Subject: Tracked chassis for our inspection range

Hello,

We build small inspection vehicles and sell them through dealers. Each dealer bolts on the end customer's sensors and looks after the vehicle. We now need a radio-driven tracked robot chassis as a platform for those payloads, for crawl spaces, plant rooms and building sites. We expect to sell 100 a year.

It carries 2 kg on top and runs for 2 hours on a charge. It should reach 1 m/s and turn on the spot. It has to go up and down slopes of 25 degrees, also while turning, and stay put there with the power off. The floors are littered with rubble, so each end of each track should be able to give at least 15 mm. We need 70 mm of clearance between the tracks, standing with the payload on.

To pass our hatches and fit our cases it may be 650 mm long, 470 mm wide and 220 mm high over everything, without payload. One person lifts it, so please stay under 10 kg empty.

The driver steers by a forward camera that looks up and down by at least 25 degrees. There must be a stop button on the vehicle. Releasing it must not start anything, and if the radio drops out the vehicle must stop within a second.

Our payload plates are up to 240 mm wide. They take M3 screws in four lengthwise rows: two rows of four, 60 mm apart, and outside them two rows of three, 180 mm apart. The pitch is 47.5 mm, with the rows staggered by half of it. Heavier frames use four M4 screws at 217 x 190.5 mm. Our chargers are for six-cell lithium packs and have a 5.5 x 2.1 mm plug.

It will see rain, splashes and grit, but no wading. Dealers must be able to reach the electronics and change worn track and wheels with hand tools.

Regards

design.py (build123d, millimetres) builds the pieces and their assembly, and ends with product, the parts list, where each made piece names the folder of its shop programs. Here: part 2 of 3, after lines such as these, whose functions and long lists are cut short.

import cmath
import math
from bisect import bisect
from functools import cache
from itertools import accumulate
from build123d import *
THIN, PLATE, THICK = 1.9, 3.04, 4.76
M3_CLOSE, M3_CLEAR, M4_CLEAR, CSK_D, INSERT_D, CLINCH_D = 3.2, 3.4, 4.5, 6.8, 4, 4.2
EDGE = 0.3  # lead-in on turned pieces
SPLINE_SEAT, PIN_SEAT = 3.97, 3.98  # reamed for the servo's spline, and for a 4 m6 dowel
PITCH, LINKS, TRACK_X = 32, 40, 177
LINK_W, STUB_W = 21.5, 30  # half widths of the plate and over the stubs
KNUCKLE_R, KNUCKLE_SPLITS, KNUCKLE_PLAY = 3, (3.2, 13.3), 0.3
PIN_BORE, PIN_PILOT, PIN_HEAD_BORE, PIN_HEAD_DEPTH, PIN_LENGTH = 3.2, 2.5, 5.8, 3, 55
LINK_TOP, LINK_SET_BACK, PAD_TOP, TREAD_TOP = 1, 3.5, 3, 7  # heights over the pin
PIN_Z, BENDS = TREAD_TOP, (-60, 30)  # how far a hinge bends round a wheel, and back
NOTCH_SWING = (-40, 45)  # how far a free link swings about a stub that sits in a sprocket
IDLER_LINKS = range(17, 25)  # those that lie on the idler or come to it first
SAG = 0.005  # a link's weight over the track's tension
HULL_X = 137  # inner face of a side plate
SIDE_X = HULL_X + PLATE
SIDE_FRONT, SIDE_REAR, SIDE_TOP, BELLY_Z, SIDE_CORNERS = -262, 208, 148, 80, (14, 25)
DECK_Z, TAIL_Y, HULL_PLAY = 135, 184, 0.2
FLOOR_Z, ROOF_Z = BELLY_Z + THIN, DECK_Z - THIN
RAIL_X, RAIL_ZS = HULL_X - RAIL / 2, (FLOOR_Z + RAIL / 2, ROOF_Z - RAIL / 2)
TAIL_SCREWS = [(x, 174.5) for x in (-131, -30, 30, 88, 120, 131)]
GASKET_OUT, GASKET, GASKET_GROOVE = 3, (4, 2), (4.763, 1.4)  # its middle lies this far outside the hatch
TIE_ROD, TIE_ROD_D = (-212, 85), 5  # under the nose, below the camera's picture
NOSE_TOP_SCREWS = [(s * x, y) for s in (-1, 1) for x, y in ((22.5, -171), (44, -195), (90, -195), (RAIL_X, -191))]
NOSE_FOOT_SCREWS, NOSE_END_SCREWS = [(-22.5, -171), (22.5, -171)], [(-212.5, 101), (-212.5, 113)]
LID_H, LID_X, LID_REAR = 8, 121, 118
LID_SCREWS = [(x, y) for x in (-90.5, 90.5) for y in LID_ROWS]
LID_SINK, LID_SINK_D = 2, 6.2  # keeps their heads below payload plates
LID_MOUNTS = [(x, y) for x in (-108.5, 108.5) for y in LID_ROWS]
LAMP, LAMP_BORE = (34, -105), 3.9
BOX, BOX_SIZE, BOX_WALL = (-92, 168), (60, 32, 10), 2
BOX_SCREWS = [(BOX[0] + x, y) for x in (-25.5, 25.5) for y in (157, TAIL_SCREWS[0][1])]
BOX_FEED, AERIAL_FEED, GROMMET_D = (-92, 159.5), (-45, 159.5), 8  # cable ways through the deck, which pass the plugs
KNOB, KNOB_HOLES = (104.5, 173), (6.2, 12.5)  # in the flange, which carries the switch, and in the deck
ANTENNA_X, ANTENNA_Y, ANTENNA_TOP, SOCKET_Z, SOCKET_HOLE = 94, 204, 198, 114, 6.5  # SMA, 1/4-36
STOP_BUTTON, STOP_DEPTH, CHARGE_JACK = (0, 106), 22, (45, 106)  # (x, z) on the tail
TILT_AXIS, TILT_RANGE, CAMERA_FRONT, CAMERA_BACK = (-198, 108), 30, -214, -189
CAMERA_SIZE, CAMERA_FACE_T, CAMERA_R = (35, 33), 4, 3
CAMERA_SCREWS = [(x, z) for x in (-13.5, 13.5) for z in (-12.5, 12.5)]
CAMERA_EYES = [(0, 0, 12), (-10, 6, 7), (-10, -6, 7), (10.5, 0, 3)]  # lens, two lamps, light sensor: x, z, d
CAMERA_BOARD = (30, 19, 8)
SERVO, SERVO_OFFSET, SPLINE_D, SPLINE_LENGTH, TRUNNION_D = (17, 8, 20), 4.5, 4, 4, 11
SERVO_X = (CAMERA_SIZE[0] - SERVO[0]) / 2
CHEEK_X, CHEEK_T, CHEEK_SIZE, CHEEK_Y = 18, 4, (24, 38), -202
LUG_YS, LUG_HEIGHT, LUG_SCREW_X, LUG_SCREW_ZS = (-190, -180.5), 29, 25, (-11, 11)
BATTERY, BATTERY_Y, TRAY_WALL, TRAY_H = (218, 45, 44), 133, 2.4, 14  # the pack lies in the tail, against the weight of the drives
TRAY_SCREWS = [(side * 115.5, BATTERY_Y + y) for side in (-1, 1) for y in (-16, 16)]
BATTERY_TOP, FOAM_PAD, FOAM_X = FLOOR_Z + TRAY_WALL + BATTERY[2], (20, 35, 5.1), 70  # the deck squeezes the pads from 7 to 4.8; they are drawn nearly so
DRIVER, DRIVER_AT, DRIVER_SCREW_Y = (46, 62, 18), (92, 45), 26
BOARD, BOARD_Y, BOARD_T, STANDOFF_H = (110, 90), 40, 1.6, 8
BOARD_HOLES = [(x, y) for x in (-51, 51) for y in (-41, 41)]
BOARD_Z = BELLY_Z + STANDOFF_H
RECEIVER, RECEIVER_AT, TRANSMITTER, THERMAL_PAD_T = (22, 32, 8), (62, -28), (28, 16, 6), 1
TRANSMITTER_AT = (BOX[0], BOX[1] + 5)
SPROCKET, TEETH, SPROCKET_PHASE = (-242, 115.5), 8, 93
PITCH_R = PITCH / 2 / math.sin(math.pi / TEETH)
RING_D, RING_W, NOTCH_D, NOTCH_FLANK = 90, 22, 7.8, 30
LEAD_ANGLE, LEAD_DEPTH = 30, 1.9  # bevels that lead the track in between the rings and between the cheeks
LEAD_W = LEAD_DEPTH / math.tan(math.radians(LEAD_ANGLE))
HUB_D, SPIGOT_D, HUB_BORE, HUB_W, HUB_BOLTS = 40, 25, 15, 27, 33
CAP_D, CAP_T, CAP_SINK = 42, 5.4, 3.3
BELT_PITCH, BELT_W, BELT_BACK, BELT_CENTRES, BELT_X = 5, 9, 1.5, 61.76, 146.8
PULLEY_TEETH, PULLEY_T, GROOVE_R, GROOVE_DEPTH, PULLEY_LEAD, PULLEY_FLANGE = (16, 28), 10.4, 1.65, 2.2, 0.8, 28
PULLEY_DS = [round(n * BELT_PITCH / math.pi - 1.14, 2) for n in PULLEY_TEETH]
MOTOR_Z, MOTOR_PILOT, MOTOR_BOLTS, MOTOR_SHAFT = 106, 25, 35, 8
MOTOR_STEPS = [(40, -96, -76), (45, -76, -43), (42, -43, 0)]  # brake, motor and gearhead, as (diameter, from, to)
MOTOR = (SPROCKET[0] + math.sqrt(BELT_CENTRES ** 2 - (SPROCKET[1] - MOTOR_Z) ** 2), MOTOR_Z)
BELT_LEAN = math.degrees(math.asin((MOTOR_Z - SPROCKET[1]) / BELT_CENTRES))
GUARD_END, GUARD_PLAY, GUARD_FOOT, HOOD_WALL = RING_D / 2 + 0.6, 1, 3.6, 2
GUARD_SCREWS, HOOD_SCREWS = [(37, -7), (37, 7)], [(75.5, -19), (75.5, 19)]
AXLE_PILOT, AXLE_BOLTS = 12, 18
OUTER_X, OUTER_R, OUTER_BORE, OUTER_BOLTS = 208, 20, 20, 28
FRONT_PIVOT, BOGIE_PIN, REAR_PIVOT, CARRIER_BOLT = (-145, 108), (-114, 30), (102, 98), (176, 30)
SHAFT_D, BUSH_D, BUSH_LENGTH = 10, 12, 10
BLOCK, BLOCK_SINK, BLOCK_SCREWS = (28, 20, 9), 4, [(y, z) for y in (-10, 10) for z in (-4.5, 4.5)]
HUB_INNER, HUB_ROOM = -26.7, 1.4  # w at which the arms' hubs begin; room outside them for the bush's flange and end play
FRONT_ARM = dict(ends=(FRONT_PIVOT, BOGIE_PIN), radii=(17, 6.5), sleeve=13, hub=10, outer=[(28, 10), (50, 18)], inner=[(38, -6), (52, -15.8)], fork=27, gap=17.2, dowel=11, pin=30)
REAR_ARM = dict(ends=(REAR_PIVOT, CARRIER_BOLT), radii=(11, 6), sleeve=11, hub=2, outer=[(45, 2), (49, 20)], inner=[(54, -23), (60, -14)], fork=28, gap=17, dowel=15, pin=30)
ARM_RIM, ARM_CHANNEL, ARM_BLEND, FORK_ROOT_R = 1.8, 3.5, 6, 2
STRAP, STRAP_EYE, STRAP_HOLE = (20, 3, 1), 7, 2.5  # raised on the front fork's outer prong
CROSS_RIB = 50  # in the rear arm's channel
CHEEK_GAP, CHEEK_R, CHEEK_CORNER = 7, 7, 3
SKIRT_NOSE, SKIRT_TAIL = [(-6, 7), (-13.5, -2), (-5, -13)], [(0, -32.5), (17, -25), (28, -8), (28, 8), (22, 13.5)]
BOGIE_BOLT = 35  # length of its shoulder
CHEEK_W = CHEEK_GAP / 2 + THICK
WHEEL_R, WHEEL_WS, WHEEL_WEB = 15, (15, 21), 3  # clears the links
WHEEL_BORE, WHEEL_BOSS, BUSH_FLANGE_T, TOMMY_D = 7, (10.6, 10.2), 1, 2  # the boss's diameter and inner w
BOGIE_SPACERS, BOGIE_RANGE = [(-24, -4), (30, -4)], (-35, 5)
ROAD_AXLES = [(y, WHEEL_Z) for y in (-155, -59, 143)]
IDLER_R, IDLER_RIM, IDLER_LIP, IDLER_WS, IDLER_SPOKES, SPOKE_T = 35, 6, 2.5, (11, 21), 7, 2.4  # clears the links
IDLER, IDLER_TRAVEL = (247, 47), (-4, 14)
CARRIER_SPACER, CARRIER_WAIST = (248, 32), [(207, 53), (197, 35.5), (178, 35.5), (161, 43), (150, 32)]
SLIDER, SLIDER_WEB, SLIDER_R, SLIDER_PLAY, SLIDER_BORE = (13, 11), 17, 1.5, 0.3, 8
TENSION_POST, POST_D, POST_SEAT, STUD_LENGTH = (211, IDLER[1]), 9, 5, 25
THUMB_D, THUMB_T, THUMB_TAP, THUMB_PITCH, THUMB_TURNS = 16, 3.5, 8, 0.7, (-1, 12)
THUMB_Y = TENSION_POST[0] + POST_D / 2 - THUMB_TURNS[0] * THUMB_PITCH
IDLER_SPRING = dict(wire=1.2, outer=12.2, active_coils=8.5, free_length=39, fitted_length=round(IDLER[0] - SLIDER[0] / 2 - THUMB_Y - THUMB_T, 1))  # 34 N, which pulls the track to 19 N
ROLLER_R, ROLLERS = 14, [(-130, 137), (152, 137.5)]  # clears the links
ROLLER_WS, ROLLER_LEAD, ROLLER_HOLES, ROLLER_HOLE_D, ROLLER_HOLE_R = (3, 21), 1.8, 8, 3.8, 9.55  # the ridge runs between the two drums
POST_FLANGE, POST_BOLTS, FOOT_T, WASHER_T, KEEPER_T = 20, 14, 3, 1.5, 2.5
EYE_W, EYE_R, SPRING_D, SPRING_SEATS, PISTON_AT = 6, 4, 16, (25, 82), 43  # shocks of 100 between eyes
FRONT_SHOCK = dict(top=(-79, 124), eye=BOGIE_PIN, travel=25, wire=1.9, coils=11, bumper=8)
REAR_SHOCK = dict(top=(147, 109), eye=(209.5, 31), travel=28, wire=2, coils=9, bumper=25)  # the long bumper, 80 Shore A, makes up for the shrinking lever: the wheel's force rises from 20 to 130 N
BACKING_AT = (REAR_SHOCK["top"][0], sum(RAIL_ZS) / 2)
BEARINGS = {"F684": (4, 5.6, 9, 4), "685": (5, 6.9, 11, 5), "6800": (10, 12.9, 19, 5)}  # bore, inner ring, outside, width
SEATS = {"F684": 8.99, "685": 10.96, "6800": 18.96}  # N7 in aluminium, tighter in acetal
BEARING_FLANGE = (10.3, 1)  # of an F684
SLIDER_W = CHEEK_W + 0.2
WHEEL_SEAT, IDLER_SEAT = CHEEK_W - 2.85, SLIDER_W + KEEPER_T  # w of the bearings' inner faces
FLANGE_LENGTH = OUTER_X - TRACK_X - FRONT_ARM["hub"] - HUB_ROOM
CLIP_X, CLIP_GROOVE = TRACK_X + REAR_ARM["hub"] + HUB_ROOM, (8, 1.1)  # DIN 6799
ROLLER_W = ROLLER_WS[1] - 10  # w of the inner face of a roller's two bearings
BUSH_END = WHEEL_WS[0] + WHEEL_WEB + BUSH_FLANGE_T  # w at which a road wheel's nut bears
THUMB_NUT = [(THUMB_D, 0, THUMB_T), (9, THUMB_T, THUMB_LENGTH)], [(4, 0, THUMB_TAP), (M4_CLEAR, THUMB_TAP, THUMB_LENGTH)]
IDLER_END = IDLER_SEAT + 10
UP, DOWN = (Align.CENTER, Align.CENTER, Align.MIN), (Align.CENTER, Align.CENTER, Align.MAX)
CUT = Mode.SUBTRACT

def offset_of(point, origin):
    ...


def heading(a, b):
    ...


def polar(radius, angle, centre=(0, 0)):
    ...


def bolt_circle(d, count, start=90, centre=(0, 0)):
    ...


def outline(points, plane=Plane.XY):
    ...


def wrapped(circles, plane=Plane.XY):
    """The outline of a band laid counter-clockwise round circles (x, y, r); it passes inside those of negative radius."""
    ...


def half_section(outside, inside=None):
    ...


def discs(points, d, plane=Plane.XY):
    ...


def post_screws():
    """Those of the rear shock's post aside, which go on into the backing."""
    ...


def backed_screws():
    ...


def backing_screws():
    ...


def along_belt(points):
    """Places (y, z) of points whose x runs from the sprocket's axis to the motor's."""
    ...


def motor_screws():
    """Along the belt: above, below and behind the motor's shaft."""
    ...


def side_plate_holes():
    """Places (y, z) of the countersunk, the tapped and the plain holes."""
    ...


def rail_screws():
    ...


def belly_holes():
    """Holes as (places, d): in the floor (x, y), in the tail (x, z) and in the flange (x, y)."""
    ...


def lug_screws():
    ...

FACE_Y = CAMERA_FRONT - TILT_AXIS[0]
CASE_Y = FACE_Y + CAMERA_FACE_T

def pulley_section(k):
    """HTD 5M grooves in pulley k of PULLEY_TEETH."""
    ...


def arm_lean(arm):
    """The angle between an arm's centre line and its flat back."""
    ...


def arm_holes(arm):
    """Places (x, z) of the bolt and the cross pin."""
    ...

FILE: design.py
def make_arm(arm, side):
    """A lever cranked into a fork. x runs along its back from the pivot, y is w of the left arm."""
    (big, small), (tip, dowel), outer, inner = arm["radii"], arm_holes(arm), arm["outer"], arm["inner"]
    start, end = -big - 1, tip[0] + small + 1
    edge = [(start, outer[0][1]), *outer, (end, outer[-1][1])]
    with BuildPart() as lever:
        extrude(wrapped([(0, 0, big), (*tip, small)], Plane.XZ), STUB_W, both=True)
        with BuildSketch() as plan:
            add(outline(edge + [(end, inner[-1][1]), *inner[::-1], (start, inner[0][1])]))
            fillet([v for v in plan.vertices() if 0 < v.X < tip[0]], ARM_BLEND)
        extrude(amount=big + 1, both=True, mode=Mode.INTERSECT)
        with BuildPart(mode=CUT):  # the channel along the outer edge
            extrude(wrapped([(0, 0, big - ARM_RIM), (*tip, small - ARM_RIM)], Plane.XZ), STUB_W, both=True)
            with BuildSketch() as floor:
                add(outline([(x + ARM_CHANNEL, w - ARM_CHANNEL) for x, w in edge] + [(end + ARM_CHANNEL, STUB_W), (start, STUB_W)]))
                fillet([v for v in floor.vertices() if 0 < v.X < tip[0]], ARM_BLEND)
            extrude(amount=big, both=True, mode=Mode.INTERSECT)
            extrude(discs([tip], 2 * small, Plane.XZ), STUB_W, both=True, mode=CUT)
            if arm is REAR_ARM:
                with Locations((CROSS_RIB, 0, 0)):
                    Box(ARM_RIM, 2 * STUB_W, 2 * big, mode=CUT)
        extrude(discs([(0, 0)], 2 * arm["sleeve"], Plane.XZ.offset(-HUB_INNER)), HUB_INNER - arm["hub"])
        if arm is FRONT_ARM:
            eye, face = (tip[0] - STRAP[0], STRAP_EYE / 2 - big), Plane.XZ.offset(-outer[-1][1] - STRAP[2])
            with BuildSketch(face):
                add(discs([tip], 2 * small) + discs([eye], STRAP_EYE))
                with Locations((tip[0], -big)):
                    Rectangle(*STRAP[:2], align=(Align.MAX, Align.MIN))
            extrude(amount=ARM_CHANNEL + STRAP[2])
            extrude(discs([eye], STRAP_HOLE, face), ARM_CHANNEL, mode=CUT)
        with BuildSketch(), Locations((tip[0], 0)):
            RectangleRounded(2 * arm["fork"], arm["gap"], FORK_ROOT_R)
        extrude(amount=2 * big, both=True, mode=CUT)
        for place, d in (((0, 0), BUSH_D), (tip, 4.1), (dowel, 4)):
            extrude(discs([place], d, Plane.XZ), STUB_W, both=True, mode=CUT)
        if side < 0:
            mirror(about=Plane.XZ, mode=Mode.REPLACE)
    return lever.part


def bogie_holes():
    """About the bogie's pin: bearing seats and spacer screws."""
    return [offset_of(axle, BOGIE_PIN) for axle in ROAD_AXLES[:2]], BOGIE_SPACERS


def skirt_end(points, centre, way=1):
    """Counter-clockwise round a cheek; way -1 turns the end about."""
    return [(centre[0] + way * y, centre[1] + z) for y, z in points[::way]]


def bevels(ends):
    """Sections of the wedges that come off both faces of a cheek, each square to a straight stretch of its skirt's ends."""
    sections = []
    for a, b in (pair for end in ends for pair in zip(end, end[1:])):
        plane = Plane((*a, THICK / 2), x_dir=(*polar(1, heading(a, b) + 90), 0), z_dir=(*polar(1, heading(a, b)), 0))
        sections += [outline([(LEAD_W, way * THICK / 2), (-1, way * THICK / 2), (-1, way * (THICK / 2 - LEAD_DEPTH * (1 + 1 / LEAD_W)))], plane) for way in (-1, 1)]
    return sections


def bogie_ends():
    return [skirt_end(SKIRT_NOSE, seat, way) for seat, way in zip(bogie_holes()[0], (1, -1))]


def make_bogie_cheek(bevelled=True):
    (seats, screws), (front, rear) = bogie_holes(), bogie_ends()
    swing = Edge.make_three_point_arc(*[polar(FRONT_ARM["dowel"], heading(BOGIE_PIN, FRONT_PIVOT) - angle) for angle in (BOGIE_RANGE[1], 0, BOGIE_RANGE[0])])
    with BuildPart() as cheek:
        with BuildSketch() as plan:
            add(outline(front + rear + [(0, CHEEK_R)]))
            fillet(plan.vertices(), CHEEK_CORNER)
            SlotArc(swing, 10.4)
            SlotArc(swing, 4.2, mode=CUT)  # the fork's cross pin ends the bogie's swing in this slot
        extrude(amount=THICK)
        for places, d in ((seats, SEATS["F684"]), (screws, M3_CLEAR), ([(0, 0)], 4.1)):
            extrude(discs(places, d), THICK, mode=CUT)
        for wedge in bevels([front, rear]) if bevelled else []:
            extrude(wedge, PITCH, both=True, mode=CUT)
    return cheek.part


def carrier_holes():
    """About the carrier's bolt: bearing seat, the fork's cross pin, shock pin, spacer screw, and tension post."""
    seat, pin, screw, post = (offset_of(p, CARRIER_BOLT) for p in (ROAD_AXLES[2], REAR_SHOCK["eye"], CARRIER_SPACER, TENSION_POST))
    return seat, polar(REAR_ARM["dowel"], heading(CARRIER_BOLT, REAR_PIVOT)), pin, screw, post


def carrier_ends():
    return [skirt_end(SKIRT_NOSE, carrier_holes()[0]), skirt_end(SKIRT_TAIL, offset_of(IDLER, CARRIER_BOLT))]


def make_carrier_cheek(bevelled=True):
    (seat, dowel, pin, screw, post), (front, rear) = carrier_holes(), carrier_ends()
    waist = [offset_of(p, CARRIER_BOLT) for p in CARRIER_WAIST]
    first, last = (THUMB_Y - CARRIER_BOLT[0] + y for y in (THUMB_TURNS[0] * THUMB_PITCH - 0.2, THUMB_TURNS[1] * THUMB_PITCH + THUMB_T))
    end = IDLER[0] + IDLER_TRAVEL[1] + SLIDER[0] / 2 - CARRIER_BOLT[0]
    with BuildPart() as cheek:
        with BuildSketch() as plan:
            add(outline(front + rear + [(first + CHEEK_R, rear[-1][1]), (first + CHEEK_R, waist[0][1])] + waist))
            fillet(plan.vertices(), CHEEK_CORNER)
            add(discs([dowel], 11))
            with Locations((first, post[1] - THUMB_D / 2 - 0.5)):  # the thumb nut is reached from above
                RectangleRounded(last - first, 2 * THUMB_D, 1, align=(Align.MIN, Align.MIN), mode=CUT)
            with Locations((end, post[1])):  # guides the slider and cages its spring
                RectangleRounded(end - first, SLIDER[1] + SLIDER_PLAY, 1, align=(Align.MAX, Align.CENTER), mode=CUT)
        extrude(amount=THICK)
        for place, d in ((seat, SEATS["F684"]), (dowel, 4), (pin, PIN_SEAT), (screw, M3_CLEAR), (post, POST_SEAT), ((0, 0), 4.1)):
            extrude(discs([place], d), THICK, mode=CUT)
        for wedge in bevels([front, rear]) if bevelled else []:
            extrude(wedge, PITCH, both=True, mode=CUT)
    return cheek.part


def slider_outlines():
    """Of its web, which runs between the cheeks, and of its tongues, which run in their slots."""
    with BuildSketch(mode=Mode.PRIVATE) as web:
        RectangleRounded(SLIDER[0], SLIDER_WEB, SLIDER_R)
    with BuildSketch(mode=Mode.PRIVATE) as tongue:
        RectangleRounded(*SLIDER, SLIDER_R)
    return web.face(), tongue.face()


def make_idler_slider():
    web, tongue = slider_outlines()
    with BuildPart() as slider:
        extrude(web, (CHEEK_GAP - SLIDER_PLAY) / 2, both=True)
        extrude(tongue, CHEEK_W, both=True)
        Hole(SLIDER_BORE / 2)
    return slider.part


def make_cross_drilled(steps, d):
    """A turned pin with a hole along y through its middle."""
    with BuildPart() as pin:
        revolve(half_section(steps), Axis.Z)
        extrude(discs([(0, 0)], d, Plane.XZ), steps[1][0], both=True, mode=CUT)
    return pin.part


def make_tension_nut():
    """Its knurled rim is drawn plain"""
    outside, (thread_bore, clear) = THUMB_NUT
    with BuildPart() as nut:
        revolve(half_section(outside, [thread_bore, (clear[0], clear[1] + 0.15, clear[2])]), Axis.Z)
    return nut.part


def make_road_wheel():
    """z = 0 is its inner face; it is pressed onto its bush, up to the flange."""
    width, boss, bore, hub = WHEEL_WS[1] - WHEEL_WS[0], WHEEL_BOSS[1] - WHEEL_WS[0], WHEEL_BORE / 2, WHEEL_BOSS[0] / 2
    with BuildPart() as wheel:
        revolve(outline([(bore, boss), (hub, boss), (hub + 0.2, 0), (WHEEL_R, 0), (WHEEL_R - 0.1, width - 0.5), (WHEEL_R - 0.6, width), (WHEEL_R - 3.2, width), (WHEEL_R - 3.6, WHEEL_WEB),
                         (bore + EDGE, WHEEL_WEB), (bore, WHEEL_WEB - EDGE)], Plane.XZ), Axis.Z)
    return wheel.part


def roller_recess():
    """Points (r, z) round the hollow in a roller's inner end, from its floor to its mouth."""
    return [(ROLLER_R - 3.8, ROLLER_W - 1 - ROLLER_WS[0]), (ROLLER_R - 3.6, 0)]


def make_return_roller():
    """A drum. z = 0 is its inner face, which guides the ridge; the bearings are pressed in from outside, against the lip."""
    width, seat, bore = ROLLER_WS[1] - ROLLER_WS[0], ROLLER_W - ROLLER_WS[0], SEATS["685"] / 2
    with BuildPart() as roller:
        revolve(outline([*roller_recess(), (ROLLER_R - 2.7, 0), (ROLLER_R, ROLLER_LEAD), (ROLLER_R - 0.2, width - 0.4), (ROLLER_R - 0.6, width), (11.9, width), (11.8, width - 1.5), (7.3, width - 1.5), (7.2, width),
                         (bore + EDGE, width), (bore, width - EDGE), (bore, seat), (4.4, seat), (4.4, seat - 1)], Plane.XZ), Axis.Z)
        extrude(discs(bolt_circle(2 * ROLLER_HOLE_R, ROLLER_HOLES), ROLLER_HOLE_D, Plane.XY.offset(width)), seat + 1 - width, taper=1, mode=CUT)
    return roller.part


def make_idler():
    """z = 0 is the inner face of rim and spokes; its walls draw from the back of the rim's lip."""
    width, seat, rim = IDLER_WS[1] - IDLER_WS[0], IDLER_SEAT - IDLER_WS[0], IDLER_R - IDLER_RIM
    lip, bore = width - IDLER_LIP, SEATS["685"] / 2
    with BuildPart() as idler:
        revolve(outline([(IDLER_R - 3.2, 0), (IDLER_R - 0.1, 0), (IDLER_R, lip), (IDLER_R, width - 0.5), (IDLER_R - 0.5, width), (rim, width), (rim, lip), (IDLER_R - 3.4, lip)], Plane.XZ), Axis.Z)
        revolve(outline([(4.4, seat - 1), (7.7, seat - 1), (7.9, lip), (7.8, seat + 10), (bore + EDGE, seat + 10), (bore, seat + 10 - EDGE), (bore, seat), (4.4, seat)], Plane.XZ), Axis.Z)
        with BuildSketch(Plane.XY.offset(lip)), PolarLocations((IDLER_R + 5) / 2, IDLER_SPOKES):
            Rectangle(IDLER_R - 9, SPOKE_T)
        extrude(amount=-lip, taper=1)
    return idler.part


# ---------------------------------------------------------------- bought parts
KEYS = {3: (2.5, 2), 4: (3, 2.5)}  # hexagon keys of cap, and of button and countersunk screws
NUTS = {3: (5.5, 2.4, 4), 4: (7, 3.2, 5)}  # across flats, height of the hexagon, height with the nylon ring


def make_screw(kind, d, length):
    r = d / 2
    head = {"cap": [(r, 0), (r * 1.5 + 0.5, 0), (r * 1.5 + 0.5, 0.9 * d), (r * 1.5 + 0.25, d), (0, d)],
            "button": [(r, 0), (1.9 * r, 0), (1.9 * r, 0.08 * d), (1.5 * r, 0.35 * d), (0.8 * r, 0.55 * d), (0, 0.55 * d)],
            "sunk": [(r, -0.62 * d), (2.24 * r, 0), (0, 0)], "set": [(r, 0), (0, 0)]}[kind]
    key = d / 2 if kind == "set" else KEYS[d][kind != "cap"]
    with BuildPart() as screw:
        revolve(outline([(0, -length), (0.78 * r, -length), (r, 0.12 * d - length)] + head, Plane.XZ), Axis.Z)
        with BuildSketch(Plane.XY.offset(head[-1][1])):
            RegularPolygon(key / 2, 6, major_radius=False)
        extrude(amount=-0.45 * d, mode=CUT)
    return screw.part


def make_tapping_screw(d, length):
    with BuildPart() as screw:
        revolve(outline([(0, -length), (0.2, -length), (d / 2, 0.8 * d - length), (d / 2, 0), (0.95 * d, 0), (0.95 * d, 0.45 * d), (0.63 * d, 0.83 * d), (0, 0.83 * d)], Plane.XZ), Axis.Z)
        with Locations((0, 0, 0.83 * d)), PolarLocations(0, 2, angular_range=180):
            Box(d, 0.22 * d, 0.45 * d, align=DOWN, mode=CUT)
    return screw.part


def make_shoulder_bolt(length):
    """ISO 7379: a 4 mm shoulder with an M3 end."""
    with BuildPart() as bolt:
        revolve(half_section([(3, -length - 7, -length), (3.97, -length, 0), (7, 0, 3)]), Axis.Z)
        with BuildSketch(Plane.XY.offset(3)):
            RegularPolygon(1, 6, major_radius=False)
        extrude(amount=-2, mode=CUT)
    return bolt.part


def make_nut(d, flats, height, ring=0):
    with BuildPart() as nut:
        with BuildSketch():
            RegularPolygon(flats / 2, 6, major_radius=False)
        extrude(amount=height)
        if ring:
            with Locations((0, 0, height)):
                Cone(0.47 * flats, 0.4 * flats, ring - height, align=UP)
        Hole(d / 2)
    return nut.part


def make_round(outside, bore=0):
    """Dowels, inserts, clinch nuts, bushes and the like: plain steps (diameter, from, to)."""
    with BuildPart() as part:
        for d, start, end in outside:
            with Locations((0, 0, start)):
                Cylinder(d / 2, end - start, align=UP)
        if bore:
            Hole(bore / 2)
    return part.part


def make_bearing(size):
    """Inner and outer ring."""
    bore, race, outside, width = BEARINGS[size]
    flange = [(BEARING_FLANGE[0], width - BEARING_FLANGE[1], width)] if size.startswith("F") else []
    return make_round([(race, 0, width)], bore), make_round([(outside, 0, width)] + flange, race + 0.1)


def make_knurled_pin(length):
    """The knurl is drawn at its mean diameter"""
    with BuildPart() as pin:
        revolve(half_section([(4.08, 0, 4.5), (3.99, 4.5, length)]), Axis.Z)
    return pin.part


def make_clip():
    with BuildPart() as clip:
        with BuildSketch():
            Circle(8)
            Circle(CLIP_GROOVE[0] / 2, mode=CUT)
            Polygon((0, -3.3), (9, -3.3), (9, 3.3), (0, 3.3), align=None, mode=CUT)
        extrude(amount=1)
    return clip.part


def make_gearmotor():
    """z = 0 is the gearhead's face."""
    with BuildPart() as motor:
        revolve(half_section(MOTOR_STEPS + [(MOTOR_PILOT, 0, 2)]), Axis.Z)
        extrude(discs(bolt_circle(MOTOR_BOLTS, 4), 3), -7, mode=CUT)
        extrude(discs([(0, 0)], MOTOR_SHAFT + 0.1), 20, both=True, mode=CUT)
    return motor.part


def make_motor_shaft():
    with BuildPart() as shaft:
        revolve(half_section([(MOTOR_SHAFT, -19.9, 23)]), Axis.Z)
        with Locations((0, MOTOR_SHAFT / 2, 4)):
            Box(MOTOR_SHAFT, 1, 20, align=UP, mode=CUT)
    return shaft.part


def make_motor_pulley():
    with BuildPart() as pulley:
        extrude(pulley_section(0), PULLEY_T)
        for d, start, height in ((PULLEY_FLANGE, -1, 1), (PULLEY_FLANGE, PULLEY_T, 1), (17, PULLEY_T, 8)):
            extrude(discs([(0, 0)], d, Plane.XY.offset(start)), height)
        Hole(MOTOR_SHAFT / 2)
        extrude(discs([(0, PULLEY_T + 4.5)], 4, Plane.XZ), -10, mode=CUT)
    return pulley.part


def make_belt():
    """Drawn without its teeth"""
    with BuildPart() as belt:
        for extra, mode in ((BELT_BACK, Mode.ADD), (0.02, CUT)):
            extrude(wrapped([(0, 0, PULLEY_DS[1] / 2 + extra), (*offset_of(MOTOR, SPROCKET), PULLEY_DS[0] / 2 + extra)]), BELT_W / 2, both=True, mode=mode)
    return belt.part


def shock_stroke(shock, arm):
    """How far the arm's travel closes its shock."""
    eye = turned(shock["eye"], arm["ends"][0], shock["travel"])
    return math.dist(shock["top"], shock["eye"]) - math.dist(shock["top"], eye)


def shock_swing(shock, arm):
    """How far the arm's travel swings its shock, to the next whole degree each way."""
    eyes = [turned(shock["eye"], arm["ends"][0], angle) for angle in range(shock["travel"] + 1)]
    angles = [heading(shock["top"], eye) - heading(shock["top"], shock["eye"]) for eye in eyes]
    return [math.ceil(min(angles)) - 1, math.floor(max(angles)) + 1]


def make_shock_body(shock, arm):
    """Its eye lies on the x axis; z runs down the shock. The piston meets the ends of its bore."""
    top = PISTON_AT - shock_stroke(shock, arm)
    with BuildPart() as body:
        revolve(outline([(0, 2.5), (2.9, 2.5), (2.9, 5), (6.5, 6), (6.5, 11), (5.5, 11), (5.5, SPRING_SEATS[0] - 4), (8.5, SPRING_SEATS[0] - 4), (8.5, SPRING_SEATS[0]), (5.5, SPRING_SEATS[0]), (5.5, 50),
                         (1.55, 50), (1.55, PISTON_AT + 3), (4.55, PISTON_AT + 3), (4.55, top), (0, top)], Plane.XZ), Axis.Z)
        extrude(discs([(0, 0)], 2 * EYE_R, Plane.YZ), EYE_W / 2, both=True)
        extrude(discs([(0, 0)], 4.1, Plane.YZ), EYE_W, both=True, mode=CUT)
    return body.part


def make_shock_rod(shock):
    """Piston, rod, spring seat and lower eye."""
    length, seat = math.dist(shock["top"], shock["eye"]), SPRING_SEATS[1]
    with BuildPart() as rod:
        revolve(outline([(0, PISTON_AT), (4.5, PISTON_AT), (4.5, PISTON_AT + 3), (1.5, PISTON_AT + 3), (1.5, seat), (SPRING_D / 2, seat), (SPRING_D / 2, seat + 1), (2.9, seat + 1.5), (2.9, length - 2.5), (0, length - 2.5)], Plane.XZ), Axis.Z)
        extrude(discs([(0, length)], 2 * EYE_R, Plane.YZ), EYE_W / 2, both=True)
        extrude(discs([(0, length)], 4.1, Plane.YZ), EYE_W, both=True, mode=CUT)
    return rod.part


def make_shock_bumper(shock):
    ends = SPRING_SEATS[1] - shock["bumper"], SPRING_SEATS[1]
    return make_bored([(9, *ends)], (3, *ends))


def make_idler_spring():
    return make_round([(IDLER_SPRING["outer"], 0, IDLER_SPRING["fitted_length"])], IDLER_SPRING["outer"] - 2 * IDLER_SPRING["wire"])


def make_shock_spring(shock):
    wire = shock["wire"]
    height = SPRING_SEATS[1] - SPRING_SEATS[0] - wire
    with BuildPart() as spring:
        with BuildLine():
            coil = Helix(height / shock["coils"], height, (SPRING_D - wire) / 2, (0, 0, SPRING_SEATS[0] + wire / 2))
        with BuildSketch(Plane(coil @ 0, z_dir=coil % 0)):
            Circle(wire / 2)
        sweep(is_frenet=True)
    return spring.part


def make_camera():
    """A board with lens, two lamps and a light sensor."""
    with BuildPart() as camera:
        with BuildSketch(Plane.XZ.offset(-CASE_Y)):
            Rectangle(*CAMERA_BOARD[:2])
        extrude(amount=-CAMERA_BOARD[2])
        for x, z, d in CAMERA_EYES:
            extrude(discs([(x, z)], d, Plane.XZ.offset(-CASE_Y)), CAMERA_FACE_T - 0.4)
    return camera.part


def make_servo():
    with BuildPart() as servo:
        with Locations((SERVO_X, 0, -SERVO_OFFSET)):
            Box(*SERVO)
        extrude(discs([(0, 0)], SPLINE_D + 0.1, Plane.YZ.offset(SERVO_X)), SERVO[0], mode=CUT)
    return servo.part


def make_module(size, socket, holes=()):
    """A cased module with keyed sockets (x, y, width) on top, and tapped holes in its base."""
    with BuildPart() as module:
        Box(*size, align=UP)
        fillet(module.edges().filter_by(Axis.Z), 2)
        for x, y, width in socket:
            with Locations((x, y, size[2])):
                Box(width, 6, 4, align=UP)
        if holes:
            extrude(discs(holes, 3), 6, mode=CUT)
    return module.part


def make_block(size):
    with BuildPart() as block:
        Box(*size, align=UP)
    return block.part


def make_antenna():
    """Its SMA plug lies on the y axis; the stalk is bent upright."""
    reach, top = ANTENNA_Y - TAIL_Y, ANTENNA_TOP - SOCKET_Z
    with BuildPart() as antenna:
        with BuildLine():
            FilletPolyline((0, 9, 0), (0, 13, 0), (0, 13, 13), (0, reach, 25), (0, reach, top - 5), radius=2.5)
        with BuildSketch(Plane.XZ.offset(-9)):
            Circle(1)
        sweep()
        with BuildSketch(Plane.XZ.offset(-2.5)):
            RegularPolygon(4, 6, major_radius=False)
        extrude(amount=-7)
        extrude(discs([(0, 0)], 6.35, Plane.XZ), -7, mode=CUT)
        with Locations((0, reach, top)):
            Cylinder(5.6, 9, align=DOWN)
        with Locations((0, reach, top - 9)):
            Cone(1.1, 2.4, 2.5, align=DOWN)
        fillet(antenna.edges().group_by(Axis.Z)[-1], 0.8)
    return antenna.part


def make_switch_knob():
    with BuildPart() as knob:
        Cylinder(6.8, 7.3, align=UP)
        chamfer(knob.edges().group_by(Axis.Z)[-1], 1.2)
        with PolarLocations(7.7, 8):
            Cylinder(1.3, 8, align=UP, mode=CUT)
        Cylinder(6, 3.8, align=UP, mode=CUT)
        Cylinder(1.55, 6.3, align=UP, mode=CUT)
    return knob.part


def make_bored(outside, bore):
    """Plain steps with a bore (diameter, from, to): a bumper, a blind nut, or the fixed half of a switch."""
    with BuildPart() as part:
        add(make_round(outside))
        add(make_round([bore]), mode=CUT)
    return part.part


def make_lamp():
    with BuildPart() as lamp:
        Cylinder(1.9, 1, align=UP)
        Cylinder(1.5, 3.66, align=UP)
        with Locations((0, 0, 3.66)):
            Sphere(1.5)
        Box(3, 0.5, 4, align=DOWN)
    return lamp.part


# ---------------------------------------------------------------- how the track lies
def turned(place, about, angle):
    return polar(math.dist(about, place), heading(about, place) + angle, about)


@cache
def track_pins(turn=0, front=0, rear=0):
    """The pins of a taut track as y + iz, rearward along the top.
    The sprocket is turned forward by less than a tooth, and the arms are raised by front and rear degrees."""
    hub, count, slot = complex(*SPROCKET), range(LINKS), cmath.rect(1, math.radians(rear))
    angles = {k % LINKS: SPROCKET_PHASE + turn - 360 / TEETH * k for k in range(-TEETH // 2, 2)}
    seated = {k: hub + cmath.rect(PITCH_R, math.radians(angle)) for k, angle in angles.items() if 68 <= angle <= 250}
    bogie = turned(BOGIE_PIN, FRONT_PIVOT, front)
    centres = [turned(IDLER, REAR_PIVOT, rear), turned(ROAD_AXLES[2], REAR_PIVOT, rear)] + [(bogie[0] + y, bogie[1] + z) for y, z in bogie_holes()[0]] + ROLLERS
    reaches = [IDLER_R, WHEEL_R + 0.4 * bool(rear)] + 2 * [WHEEL_R + 0.4 * bool(front)] + 2 * [ROLLER_R + 0.2]
    wheels = [[complex(*centre), r + KNUCKLE_R + 0.1] for centre, r in zip(centres, reaches)]
    # Start on a plain band round all wheels ...
    ways = [cmath.rect(1, math.radians(SPROCKET_PHASE + turn - degree)) for degree in range(361)]
    band = [max((centre + r * way for centre, r in wheels + [[hub, PITCH_R]]), key=lambda p: (p / way).real) for way in ways]
    run = [0, *accumulate(abs(b - a) for a, b in zip(band, band[1:]))]
    spots = [(bisect(run, s := run[-1] * k / LINKS) - 1, s) for k in count]
    pins = [seated.get(k, band[i] + (band[i + 1] - band[i]) * (s - run[i]) / (run[i + 1] - run[i])) for k, (i, s) in enumerate(spots)]
    # ... then let the links settle on the wheels and the floor while the sprung idler draws them tight and the top run sags.
    near = [[wheel for wheel in wheels if abs(pins[k] - wheel[0]) < wheel[1] + 2 * PITCH] for k in count]
    for pull in [1.5 * 0.998 ** k for k in range(3500)] + [0] * 1500:
        wheels[0][0] += pull * slot
        for k in count:
            n = (k + 1) % LINKS
            a, b = pins[k] - 1j * SAG * pull * (pins[k].imag > SIDE_TOP), pins[n]
            way = (b - a) / abs(b - a)
            stretch = (abs(b - a) - PITCH) / 2 * way
            a, b = a + stretch, b - stretch
            for wheel in near[k]:
                share = min(max(((wheel[0] - a) / way).real / PITCH, 0), 1)
                reach = a + share * (b - a) - wheel[0]
                if abs(reach) < wheel[1]:
                    push = reach * (wheel[1] / abs(reach) - 1)
                    a, b = a + (1 - share) * push, b + share * push
                    wheel[0] -= (push / slot).real * slot if wheel is wheels[0] else 0
            pins[k], pins[n] = seated.get(k, complex(a.real, max(a.imag, PIN_Z))), seated.get(n, b)
    return pins


def link_angles(pins):
    """Each link's direction; they fall by one turn round the loop."""
    ways = [b - a for a, b in zip(pins, pins[1:] + pins[:1])]
    return list(accumulate([math.degrees(cmath.phase(ways[0]))] + [math.degrees(cmath.phase(b / a)) for a, b in zip(ways, ways[1:])]))


# ---------------------------------------------------------------- where the copies go
X, Y, Z = Vector(1, 0, 0), Vector(0, 1, 0), Vector(0, 0, 1)
FLIP, REARWARD, FORWARD = Rot(180, 0, 0), Rot(-90, 0, 0), Rot(90, 0, 0)
SIDES = {"right": -1, "left": 1}
places, bodies, joins, joints, stops, loops, couples, followers, springs, bends, drives = {}, {"hull": []}, [], [], [], [], [], [], [], [], []


def outward(side, x, place, turn=0):
    """At x from the robot's middle and at (y, z): the piece's z points outward and its y up."""
    return Pos(side * x, *place) * Rot(turn, 0, 0) * Plane((0, 0, 0), (0, side, 0), (side, 0, 0)).location


def inward(side, x, place, turn=0):
    return outward(-side, -x, place, turn)


def upright(side, x, thickness, place):
    """A flat piece whose x runs rearward on both sides."""
    return outward(1, x if side > 0 else -x - thickness, place)


def facing(side, way, w, place, turn=0):
    """At w from the track's centre line, facing away from it: outboard (way 1) or inboard (-1)."""
    return outward(side * way, way * TRACK_X + w, place, turn)


def put(piece, *where, body="hull"):
    """Notes copies of a piece, and gives their names."""
    known = places.setdefault(piece, [])
    names = [f"{piece}-{len(known) + k + 1}" for k in range(len(where))]
    known += where
    bodies.setdefault(body, []).extend(names)
    return names


def joined(names, to, how="press"):
    joins.extend([name, to[0], how] for name in names)
    return names


def bearing(size, where, fixed, turning):
    """Its inner ring goes with the first body, and its outer ring with the second."""
    return put(f"Bearing {size} inner ring", where, body=fixed) + put(f"Bearing {size} outer ring", where, body=turning)


def pressed(rings, into):
    joined(rings[1:], into)
    return rings


def step(names, way=None, travel=30):
    return {"put": names, "from": [round(v, 4) for v in way], "travel": travel} if way else {"put": names}


def group(name, steps, way, travel):
    return [{"group": name, "steps": steps}, step(["@" + name], way, travel)]


def hinge(name, on, x, place, **more):
    joints.append({"name": name, "type": "hinge", "on": on, "moves": name, "at": [x, *place], "axis": [1, 0, 0], **more})


def along(a, b):
    return Vector(0, *offset_of(b, a)).normalized()


def fit_camera():
    """The nose with its inserts and the tilting head. Silicone fills the gaps round the camera's lens, lamps and light sensor."""
    at = Pos(0, *TILT_AXIS)
    nose, case = put("Nose", Pos()), put("Camera case", at, body="camera tilt")
    servo = put("Servo", at, body="camera tilt") + put("Servo shaft", at * Rot(0, 90, 0))
    left, right = put("Servo cheek", at * Pos(CHEEK_X, 0, 0) * Rot(0, 90, 0)), put("Trunnion cheek", at * Pos(-CHEEK_X, 0, 0) * Rot(0, -90, 0))
    joined(servo[:1], case, "glue")
    joined(servo[1:], left)
    hinge("camera tilt", "hull", 0, TILT_AXIS, range=[-TILT_RANGE, TILT_RANGE])
    drives.append({"joint": "camera tilt", "by": servo, "rated": 0.025, "peak": 0.07, "speed": 60})
    head = [step(case), step(servo, X), step(put("Camera", at, body="camera tilt"), -Y), step(put("Camera face", at, body="camera tilt"), -Y),
            step(put("Camera screw", *[at * Pos(x, FACE_Y + 2, z) * FORWARD for x, z in CAMERA_SCREWS], body="camera tilt"), -Y), step(left, X), step(right, -X)]
    steps = [step(nose), step(joined(put("Insert", *[Pos(x, y, ROOF_Z) for x, y in NOSE_TOP_SCREWS]), nose), Z),
             step(joined(put("Insert", *[Pos(x, y, FLOOR_Z) * FLIP for x, y in NOSE_FOOT_SCREWS]), nose), -Z),
             *[step(joined(put("Insert", *[outward(side, HULL_X, p) for p in NOSE_END_SCREWS]), nose), X * side) for side in SIDES.values()],
             *group("camera head", head, -Y, 60), step(put("Cheek screw", *[Pos(x, LUG_YS[0], z) * FORWARD for x, z in lug_screws()]), -Y, 50)]
    return group("nose", steps, Z, 70)

def fit_belly():
    """The belly and all that stands on it or sits in the tail."""
    belly, tail = put("Belly", Pos()), lambda x, z, y=0: Pos(x, TAIL_Y + y, z) * REARWARD
    board, knob = [(x, BOARD_Y + y) for x, y in BOARD_HOLES], Pos(*KNOB, ROOF_Z)
    tray = put("Battery tray", Pos(0, BATTERY_Y, FLOOR_Z))
    button = put("Stop button", tail(*STOP_BUTTON)) + put("Stop button cap", tail(*STOP_BUTTON), body="stop button")
    joints.append({"name": "stop button", "type": "slide", "on": "hull", "moves": "stop button", "at": [STOP_BUTTON[0], TAIL_Y, STOP_BUTTON[1]], "axis": [0, -1, 0], "range": [0, 3], "holds_by": button})
    switch = put("Main switch", knob) + put("Main switch spindle", knob, body="main switch")
    joints.append({"name": "main switch", "type": "hinge", "on": "hull", "moves": "main switch", "at": [*KNOB, ROOF_Z], "axis": [0, 0, 1], "range": [0, 60], "holds_by": switch})
    steps = [step(belly), step(joined(put("Standoff", *[Pos(x, y, BELLY_Z) for x, y in board]), belly), -Z),
             step(joined(put("Clinch nut", *[Pos(x, y, ROOF_Z - THIN) * FLIP for x, y in TAIL_SCREWS + BOX_SCREWS[1::2]]), belly), -Z, 20),
             step(switch, -Z, 15), step(put("Switch nut", knob), Z), step(button, Y, 50), step(put("Button nut", tail(*STOP_BUTTON, -THIN) * FLIP), -Y, 50),
             step(put("Charge jack", tail(*CHARGE_JACK)), Y), step(put("Jack nut", tail(*CHARGE_JACK, -THIN) * FLIP), -Y),
             step(put("Antenna socket", *[tail(side * ANTENNA_X, SOCKET_Z) for side in SIDES.values()]), -Y),
             step(put("Socket nut", *[tail(side * ANTENNA_X, SOCKET_Z) for side in SIDES.values()]), Y),
             step(put("Rail", *[Pos(side * RAIL_X, 0, RAIL_ZS[0]) for side in SIDES.values()]), Z, 70), *fit_camera(),
             *group("tray", [step(tray), step(joined(put("Insert", *[Pos(x, y, FLOOR_Z) * FLIP for x, y in TRAY_SCREWS]), tray), -Z)], Z, 70),
             step(put("Motor driver", *[Pos(side * DRIVER_AT[0], DRIVER_AT[1], FLOOR_Z) for side in SIDES.values()]), Z, 70),
             step(put("Panel screw", *[Pos(x, y, BELLY_Z) * FLIP for x, y in belly_holes()[0][0][0]]), -Z),
             step(put("Main board", Pos(0, BOARD_Y, BOARD_Z)), Z, 70), step(put("Panel screw", *[Pos(x, y, BOARD_Z + BOARD_T) for x, y in board]), Z, 70),
             step(joined(put("Receiver", Pos(*RECEIVER_AT, FLOOR_Z)), belly, "glue"), Z, 70)]
    battery = put("Battery", Pos(0, BATTERY_Y, FLOOR_Z + TRAY_WALL))
    return steps + [step(battery, Z, 70), step(joined(put("Battery pad", *[Pos(side * FOAM_X, BATTERY_Y, BATTERY_TOP) for side in SIDES.values()]), battery, "glue"), Z)]


def fit_side(name, side):
    """A side plate with its motor, upper rail, axle, pivot blocks and posts."""
    out, shaft = X * side, f"{name} motor"
    sunk, _, _ = side_plate_holes()
    at = outward(side, HULL_X, MOTOR, BELT_LEAN)
    motor = put("Gearmotor", at) + put("Gearmotor shaft", outward(side, HULL_X, MOTOR), body=shaft)
    drives.append({"joint": f"{name} sprocket", "by": motor, "rated": 2.2, "peak": 5.5, "speed": 1560, "brake": True})
    pivots, tops = (FRONT_PIVOT, REAR_PIVOT), (FRONT_SHOCK["top"], REAR_SHOCK["top"])
    first = [p for p in sunk if p[1] == RAIL_ZS[1]] + backing_screws()
    screws = lambda spots: put("Side screw", *[outward(side, SIDE_X, p) for p in spots])
    steps = [step(put(f"{name.title()} side plate", upright(side, HULL_X, PLATE, (0, 0)))), step(motor, -out),
             step(put("Carrier screw", *[outward(side, SIDE_X, p) for p in along_belt(motor_screws())]), out),
             step(put("Rail", Pos(side * RAIL_X, 0, RAIL_ZS[1])) + put("Post backing", inward(side, HULL_X, BACKING_AT)), -out), step(screws(first), out),
             step(put("Sprocket axle", outward(side, SIDE_X, SPROCKET)) + put("Pivot block", *[outward(side, SIDE_X, p) for p in pivots])
                  + put("Shock post", *[outward(side, SIDE_X, p) for p in tops]) + put("Roller post", *[outward(side, SIDE_X, p) for p in ROLLERS]), out, 80),
             step(put("Flange screw", *[outward(side, SIDE_X + FOOT_T, p) for p in bolt_circle(AXLE_BOLTS, 6, 90, SPROCKET) + post_screws()])
                  + put("Backing screw", *[outward(side, SIDE_X + FOOT_T, p) for p in backed_screws()])
                  + put("Block screw", *[outward(side, SIDE_X + BLOCK[2] - BLOCK_SINK, (p[0] + y, p[1] + z)) for p in pivots for y, z in BLOCK_SCREWS]), out, 80)]
    rod = [step(put("Tie rod", outward(1, 0, TIE_ROD)), -Z, 50)] if side > 0 else []
    return group(f"{name} side", steps, out, 120) + rod + [step(screws([p for p in sunk if p not in first]), out, 80)]


def fit_deck():
    """The hull's seams, and the leads where they enter it, get a bead of neutral silicone as it is closed."""
    deck, pad = put("Deck", Pos(0, 0, ROOF_Z)), put("Thermal pad", Pos(*TRANSMITTER_AT, DECK_Z))
    steps = [step(deck), step(joined(put("Clinch nut", *[Pos(x, y, ROOF_Z) * FLIP for x, y in LID_SCREWS + BOX_SCREWS[::2]]) + put("Payload nut", *[Pos(x, y, ROOF_Z) * FLIP for x, y in LID_MOUNTS]), deck), -Z),
             step(put("Grommet", Pos(*BOX_FEED, ROOF_Z), Pos(*AERIAL_FEED, ROOF_Z)), Z), step(joined(pad, deck, "glue"), Z),
             step(joined(put("Video transmitter", Pos(*TRANSMITTER_AT, DECK_Z + THERMAL_PAD_T)), pad, "glue"), Z)]
    lid, sunk = put("Lid", Pos(0, 0, DECK_Z)), lambda spots: [Pos(x, y, DECK_Z + BOX_SIZE[2] - 2) for x, y in spots]
    cover = [step(lid), step(joined(put("Lamp", Pos(*LAMP, DECK_Z + LID_H - 1.2)), lid, "glue"), Z), step(joined(put("Hatch gasket", Pos(0, 0, DECK_Z + GASKET_GROOVE[1])), lid, "glue"), -Z)]
    return [*group("deck", steps, Z, 50), step(put("Panel screw", *[Pos(x, y, DECK_Z) for x, y in rail_screws() + NOSE_TOP_SCREWS + TAIL_SCREWS]), Z),
            step(joined(put("Switch knob", Pos(*KNOB, DECK_Z + 0.2), body="main switch"), ["Main switch spindle-1"]), Z),
            step(put("Deck box", Pos(*BOX, DECK_Z)), Z), step(put("Lid screw", *sunk(BOX_SCREWS[::2])) + put("Box screw", *sunk(BOX_SCREWS[1::2])), Z), *group("lid", cover, Z, 30),
            step(put("Lid screw", *[Pos(x, y, DECK_Z + LID_H - LID_SINK) for x, y in LID_SCREWS]), Z), step(put("Antenna", *[Pos(side * ANTENNA_X, TAIL_Y, SOCKET_Z) for side in SIDES.values()]), Y)]


def fit_arm(name, side, end, arm, shock):
    """An arm with its bushes and its shock. Gives the arm, the steps that bush it, and the shock's parts."""
    body, (pivot, tip) = f"{name} {end} arm", arm["ends"]
    way = Vector(0, *polar(1, heading(pivot, tip) - arm_lean(arm)))
    lever = put(f"{name.title()} {end} arm", Plane((side * TRACK_X, *pivot), way, way.cross(X)).location, body=body)
    bushes = [step(joined(put("Arm bush", facing(side, k, w, pivot), body=body), lever), X * side * k) for k, w in ((1, arm["hub"]), (-1, -HUB_INNER))]
    tube, rod, down = f"{name} {end} shock", f"{name} {end} shock rod", along(shock["top"], shock["eye"])
    at, top = Plane((side * TRACK_X, *shock["top"]), X, down).location, Vector(side * TRACK_X, *shock["top"])
    unit = put(f"{end.title()} shock body", at, body=tube) + [put(f"{end.title()} shock {part}", at, body=rod)[0] for part in ("rod", "spring", "bumper")]
    hinge(body, "hull", side * TRACK_X, pivot, range=[0, shock["travel"]], holds_by="load")
    hinge(tube, "hull", side * TRACK_X, shock["top"], range=shock_swing(shock, arm))
    joints.append({"name": rod, "type": "slide", "on": tube, "moves": rod, "at": list(top + down * 48), "axis": list(-down), "range": [0, shock_stroke(shock, arm)]})
    loops.append({"between": [rod, body], "at": [side * TRACK_X, *shock["eye"]], "axis": [1, 0, 0]})
    stops.extend({"joint": body, "at": angle, "between": unit[:2]} for angle in (0, shock["travel"]))
    springs.append({"copy": unit[2], "from": [tube, list(top + down * SPRING_SEATS[0])], "to": [rod, list(top + down * SPRING_SEATS[1])]})
    bends.append([unit[3], unit[0]])
    return lever, [step(lever), *bushes], unit


def fit_wheels(name, side, k, carrier, cheeks):
    """Road wheel pair k. Gives its axle, and the steps that follow the cheeks. A pin through the axle's collar holds it while the nuts are turned."""
    body, place, steps = f"{name} road wheel {k + 1}", ROAD_AXLES[k], []
    hinge(body, carrier, side * TRACK_X, place)
    for way, cheek in zip((-1, 1), cheeks):
        out = X * side * way
        wheel = put("Road wheel", facing(side, way, WHEEL_WS[0], place), body=body)
        bush = joined(put("Wheel bush", facing(side, way, BUSH_END, place) * FLIP, body=body), wheel)
        steps += [step(pressed(bearing("F684", facing(side, way, WHEEL_SEAT, place), body, carrier), [cheek]), out), *group(wheel[0], [step(wheel), step(bush, out)], out, 30),
                  step(put("Lock nut M4", facing(side, way, BUSH_END, place), body=body), out)]
    return put("Wheel axle", outward(side, TRACK_X, place), body=body), steps


def fit_front(name, side):
    out, arm, bogie = X * side, f"{name} front arm", f"{name} bogie"
    lever, steps, shock = fit_arm(name, side, "front", FRONT_ARM, FRONT_SHOCK)
    cheeks = put("Bogie cheek", *[upright(side, TRACK_X + w, THICK, BOGIE_PIN) for w in (-CHEEK_W, CHEEK_GAP / 2)], body=bogie)
    spots = [(BOGIE_PIN[0] + y, BOGIE_PIN[1] + z) for y, z in bogie_holes()[1]]
    hinge(bogie, arm, side * TRACK_X, BOGIE_PIN, range=list(BOGIE_RANGE), after={arm: FRONT_SHOCK["travel"]})
    (first, fitting), (second, more) = (fit_wheels(name, side, k, bogie, cheeks) for k in (0, 1))
    truck = [step(cheeks[:1]), step(put("Cheek spacer", *[outward(side, TRACK_X - CHEEK_GAP / 2, p) for p in spots], body=bogie) + first + second, out, 40), step(cheeks[1:], out),
             *[step(put("Carrier screw", *[facing(side, way, CHEEK_W, p) for p in spots], body=bogie), out * way) for way in (-1, 1)], *fitting, *more]
    outer, inner = FRONT_ARM["outer"][-1][1] + STRAP[2], -FRONT_ARM["inner"][-1][1]
    dowel = joined(put("Front fork pin", outward(side, TRACK_X - inner, polar(FRONT_ARM["dowel"], heading(BOGIE_PIN, FRONT_PIVOT), BOGIE_PIN)), body=arm), lever)
    stops.extend({"joint": bogie, "at": angle, "between": [cheeks[0], dowel[0]]} for angle in BOGIE_RANGE)
    steps += [*group(bogie, truck, along(FRONT_PIVOT, BOGIE_PIN), 50), step(shock, along(BOGIE_PIN, FRONT_SHOCK["top"]), 40),
              step(put("Bogie bolt", facing(side, 1, outer, BOGIE_PIN), body=arm), out, 50), step(put("Lock nut M3", facing(side, -1, BOGIE_BOLT - outer, BOGIE_PIN), body=arm), -out), step(dowel, -out, 45)]
    return group(arm, steps, out, 90)


def fit_tensioner(name, side, arm, cheeks):
    """What lies between the carrier's cheeks and keeps the track taut. The thumb nut is set so that its spigot stands 4 off the slider."""
    slide, jack, x, z = f"{name} idler slider", f"{name} tension nut", side * TRACK_X, IDLER[1]
    on_axis, seat = lambda y: Pos(x, y, z) * REARWARD, THUMB_Y + THUMB_T
    post = joined(put("Tension post", outward(side, TRACK_X, TENSION_POST, 90), body=arm), cheeks)
    stud = put("Tension stud", on_axis(TENSION_POST[0] - POST_D / 2) * FLIP, body=arm)
    nut, spring = put("Tension nut", on_axis(THUMB_Y), body=jack), put("Idler spring", on_axis(seat), body=jack)
    slider = put("Idler slider", outward(side, TRACK_X, IDLER), body=slide)
    sleeve = joined(put("Idler sleeve", outward(side, TRACK_X - SLIDER_W, IDLER), body=slide), slider)
    joints.append({"name": slide, "type": "slide", "on": arm, "moves": slide, "at": [x, *IDLER], "axis": [0, 1, 0], "range": list(IDLER_TRAVEL)})
    joints.append({"name": jack, "type": "screw", "on": arm, "moves": jack, "at": [x, THUMB_Y, z], "axis": [0, 1, 0], "pitch": THUMB_PITCH, "holds_by": spring + slider,
                   "range": [360 * THUMB_TURNS[0], math.floor(-360 * IDLER_TRAVEL[0] / THUMB_PITCH)]})  # up to the slider, as a new track holds it
    stops.extend({"joint": slide, "at": end, "between": slider + [other]} for end, other in zip(IDLER_TRAVEL, (nut[0], cheeks[0])))
    springs.append({"copy": spring[0], "from": [jack, [x, seat, z]], "to": [slide, [x, IDLER[0] - SLIDER[0] / 2, z]]})
    return [*group(slide, [step(slider), step(sleeve, X * side)], X * side, 40), *group(jack, [step(post), step(stud, -Y), step(nut, Y), step(spring, Y)], X * side, 40)]


def fit_rear(name, side):
    out, arm, slide = X * side, f"{name} rear arm", f"{name} idler slider"
    lever, steps, shock = fit_arm(name, side, "rear", REAR_ARM, REAR_SHOCK)
    cheeks = put("Carrier cheek", *[upright(side, TRACK_X + w, THICK, CARRIER_BOLT) for w in (-CHEEK_W, CHEEK_GAP / 2)], body=arm)
    axle, fitting = fit_wheels(name, side, 2, arm, cheeks)
    gap = lambda place: outward(side, TRACK_X - CHEEK_GAP / 2, place)
    between = put("Cheek spacer", gap(CARRIER_SPACER), body=arm) + put("Carrier sleeve", gap(CARRIER_BOLT), body=arm)
    carrier = [step(cheeks[:1]), step(between + axle + joined(put("Shock pin", outward(side, TRACK_X - 8, REAR_SHOCK["eye"]), body=arm), cheeks), out, 40),
               *fit_tensioner(name, side, arm, cheeks), step(shock, out), step(cheeks[1:], out), *[step(put("Carrier screw", facing(side, way, CHEEK_W, CARRIER_SPACER), body=arm), out * way) for way in (-1, 1)],
               *fitting, step(put("Idler axle", outward(side, TRACK_X, IDLER), body=slide), out, 60)]
    for way, which in ((-1, "inner"), (1, "outer")):
        body, seat = f"{name} {which} idler", lambda w: facing(side, way, w, IDLER)
        disc = put("Idler", facing(side, way, IDLER_WS[0], IDLER, 13 if side * way < 0 else -13), body=body)
        hinge(body, slide, side * (TRACK_X + way * (IDLER_SEAT + 5)), IDLER)
        carrier += [step(put("Keeper", seat(SLIDER_W), body=slide), out * way),
                    *group(body, [step(disc)] + [step(pressed(bearing("685", seat(IDLER_SEAT + w), slide, body), disc), out * way) for w in (0, 5)], out * way, 30),
                    step(put("Bearing washer", seat(IDLER_END), body=slide), out * way), step(put("Carrier screw", seat(IDLER_END + WASHER_T), body=slide), out * way)]
    outer, inner = REAR_ARM["outer"][-1][1], -REAR_ARM["inner"][-1][1]
    steps += [*group(f"{name} carrier", carrier, along(REAR_PIVOT, CARRIER_BOLT), 110),
              step(joined(put("Rear fork pin", outward(side, TRACK_X - inner, polar(REAR_ARM["dowel"], heading(CARRIER_BOLT, REAR_PIVOT), CARRIER_BOLT)), body=arm), lever), -out, 45),
              step(put("Carrier bolt", facing(side, -1, inner, CARRIER_BOLT), body=arm), -out, 55), step(put("Lock nut M4", facing(side, 1, outer, CARRIER_BOLT), body=arm), out)]
    return [*group(arm, steps, out, 90), step(put("Shaft clip", outward(side, CLIP_X + 0.05, REAR_PIVOT, -90 * side)), Z, 16),
            step(put("Lock nut M4", *[outward(side, TRACK_X + EYE_W / 2 + 0.1, shock["top"]) for shock in (FRONT_SHOCK, REAR_SHOCK)]), out)]


def fit_rollers(name, side):
    out, steps = X * side, []
    for end, place in zip(("front", "rear"), ROLLERS):
        for way, which in ((-1, "inner"), (1, "outer")):
            body = f"{name} {end} {which} roller"
            disc = put("Return roller", facing(side, way, ROLLER_WS[0], place), body=body)
            hinge(body, "hull", side * (TRACK_X + way * (ROLLER_W + 5)), place)
            roller = group(body, [step(disc)] + [step(pressed(bearing("685", facing(side, way, ROLLER_W + w, place), "hull", body), disc), out * way) for w in (0, 5)], out, 60)
            keeper = [step(put("Keeper", facing(side, way, ROLLER_W - KEEPER_T, place)), out, 60)]
            steps += roller + keeper + [step(put("Roller sleeve", facing(side, 1, KEEPER_T - ROLLER_W, place)), out, 60)] if way < 0 else keeper + roller
        steps += [step(put("Bearing washer", facing(side, 1, ROLLER_WS[1], place)), out), step(put("Carrier screw", facing(side, 1, ROLLER_WS[1] + WASHER_T, place)), out)]
    return steps


def fit_drive(name, side):
    out, body, motor = X * side, f"{name} sprocket", f"{name} motor"
    seat = outward(side, BELT_X - PULLEY_T / 2, MOTOR)
    small, belt = put("Motor pulley", seat, body=motor), put("Belt", outward(1, side * BELT_X, SPROCKET))
    hub, large = put("Sprocket hub", outward(side, TRACK_X, SPROCKET, SPROCKET_PHASE), body=body), put("Sprocket pulley", facing(side, -1, RING_W + PLATE, SPROCKET, SPROCKET_PHASE), body=body)
    hinge(body, "hull", side * TRACK_X, SPROCKET)
    hinge(motor, "hull", side * HULL_X, MOTOR)
    couples.append({"follows": motor, "drive": body, "between": small + large, "belt": belt[0]})
    wheel = [step(hub), step(put("Axle sleeve", outward(side, TRACK_X - HUB_W + 5, SPROCKET)), out, 60)]
    for way, ring in ((-1, "Inner sprocket ring"), (1, "Sprocket ring")):
        wheel += [step(pressed(bearing("6800", facing(side, way, HUB_W - 5, SPROCKET), "hull", body), hub), out * way), step(put(ring, facing(side, way, RING_W, SPROCKET, SPROCKET_PHASE), body=body), out * way)]
    wheel += [step(large, -out), step(put("Sprocket cap", facing(side, 1, RING_W + PLATE, SPROCKET, SPROCKET_PHASE), body=body), out),
              step(put("Sprocket screw", *[facing(side, 1, RING_W + PLATE + CAP_T - CAP_SINK, p) for p in bolt_circle(HUB_BOLTS, 4, SPROCKET_PHASE, SPROCKET)], body=body), out, 70)]
    lean = heading(SPROCKET, FRONT_PIVOT)
    flange = inward(side, OUTER_X, FRONT_PIVOT, lean + 90 * side)
    stay = [step(put("Outer plate", outward(side, OUTER_X, polar(math.dist(SPROCKET, FRONT_PIVOT) / 2, lean, SPROCKET), lean - 90))), step(put("Plate flange", flange), -out),
            step(put("Panel screw", *[inward(side, OUTER_X - 3, p) for p in bolt_circle(OUTER_BOLTS, 6, lean + 90, FRONT_PIVOT)]), -out)]
    guard, screws = outward(side, SIDE_X, SPROCKET, BELT_LEAN + 90 * (1 - side)), lambda spots: put("Panel screw", *[outward(side, SIDE_X + GUARD_FOOT, p) for p in along_belt(spots)])
    return [step(put("Belt guard", guard), out, 80), step(screws(GUARD_SCREWS), out, 40), step(small, out), step(put("Set screw", seat * Pos(0, 8.5, PULLEY_T + 4.5) * REARWARD, body=motor), Z),
            {"put": belt, "in_place": "wound"},  # it is hung on with the motor slid in, and tensioned to 40 N once the sprocket is on
            *group(body, wheel, out, 80), step(put("Pulley hood", guard), out, 40), step(screws(HOOD_SCREWS), out, 40),
            step(put("Axle collar", facing(side, 1, HUB_W, SPROCKET)), out), *group(f"{name} outer plate", stay, out, 40), step(put("Side screw", outward(side, OUTER_X + PLATE, SPROCKET)), out),
            step(put("Set screw", flange * Pos(SHAFT_D / 2 + 5, 0, FLANGE_LENGTH - 7) * Rot(0, 90, 0)), Vector(0, *polar(1, lean - 90)), 15)]


def fit_track(name, side, pins):
    """A chain of limp hinges, which goes on in runs that are pinned together in place."""
    angles, fitted, screws = link_angles(pins), [], []
    for k, (pin, angle) in enumerate(zip(pins, angles)):
        body, at = f"{name} link {k + 1}", Pos(side * TRACK_X, pin.real, pin.imag) * Rot(angle, 0, 0)
        link, out = put("Track link", at, body=body), Vector(0, *polar(1, angle + 90))
        fitted.append([step(link, out), step(joined(put("Track pad", at * Pos(0, PITCH / 2, LINK_TOP), body=body), link, "glue"), out)])
        screws += put("Track pin", at * Pos(PIN_HEAD_DEPTH - STUB_W, 0, 0) * Rot(0, -90, 0), body=body)
        swing = [round(end - angle + angles[k - 1], 1) for end in BENDS] if k else list(NOTCH_SWING)
        hinge(body, f"{name} link {k}" if k else f"{name} sprocket", side * TRACK_X, (pin.real, pin.imag), limp=True, range=swing)
    loops.append({"between": [f"{name} link {LINKS}", f"{name} link 1"], "at": [side * TRACK_X, pins[0].real, pins[0].imag], "axis": [1, 0, 0]})
    passing = [bodies[f"{name} link {k}"][0] for k in IDLER_LINKS]
    followers.append({"joint": f"{name} idler slider", "between": bodies[f"{name} outer idler"][:1] + passing, "toward": 1})
    runs = [(0, 16, Z), (16, 20, Y), (20, LINKS - 3, -Z)] + [(k, k + 1, Vector(0, *polar(1, angles[k] + 90))) for k in range(LINKS - 3, LINKS)]
    steps = []
    for first, end, way in runs:
        pinned = [step(screws[first + 1:end], -X, 60)] if end > first + 1 else []
        steps += group(f"{name} track from link {first + 1}", sum(fitted[first:end], []) + pinned, way, 60)
    return steps + [step([screws[first] for first, _, _ in runs], -X, 70)]


def track_move(name, pins, teeth, turn):
    """One track's hinges when the links have moved on by teeth and lie as given."""
    shape, drawn = link_angles(pins), link_angles(track_pins())
    swing = [shape[(k - teeth) % LINKS] + 360 * (k < teeth) - drawn[k] for k in range(LINKS)]
    return {f"{name} link {k + 1}": round(swing[k] - (swing[k - 1] if k else turn), 3) for k in range(LINKS) if k not in (19, 20)}


def driving(count, steps):
    """Both sprockets have turned forward by count steps, of which so many make a tooth."""
    teeth, part = divmod(count, steps)
    turn, run = count * 360 / TEETH / steps, count * PITCH / steps
    move = {"roll": round(run, 2)}
    for name in SIDES:
        move |= {f"{name} sprocket": turn} | track_move(name, track_pins(part * 360 / TEETH / steps), teeth, turn)
    for word, r in (("road wheel", WHEEL_R), ("idler", IDLER_R), ("roller", ROLLER_R)):
        move |= {joint["name"]: round(math.degrees(run / r), 1) for joint in joints if word in joint["name"] and joint["type"] == "hinge"}
    return move


def bump(teeth, front=0, rear=0):
    """The right track's arms give way to a stone, while the bogie stays level."""
    arms = {"right front arm": front, "right bogie": -front, "right rear arm": rear, "right sprocket": teeth * 360 / TEETH}
    return arms | track_move("right", track_pins(0, front, rear), teeth, teeth * 360 / TEETH)
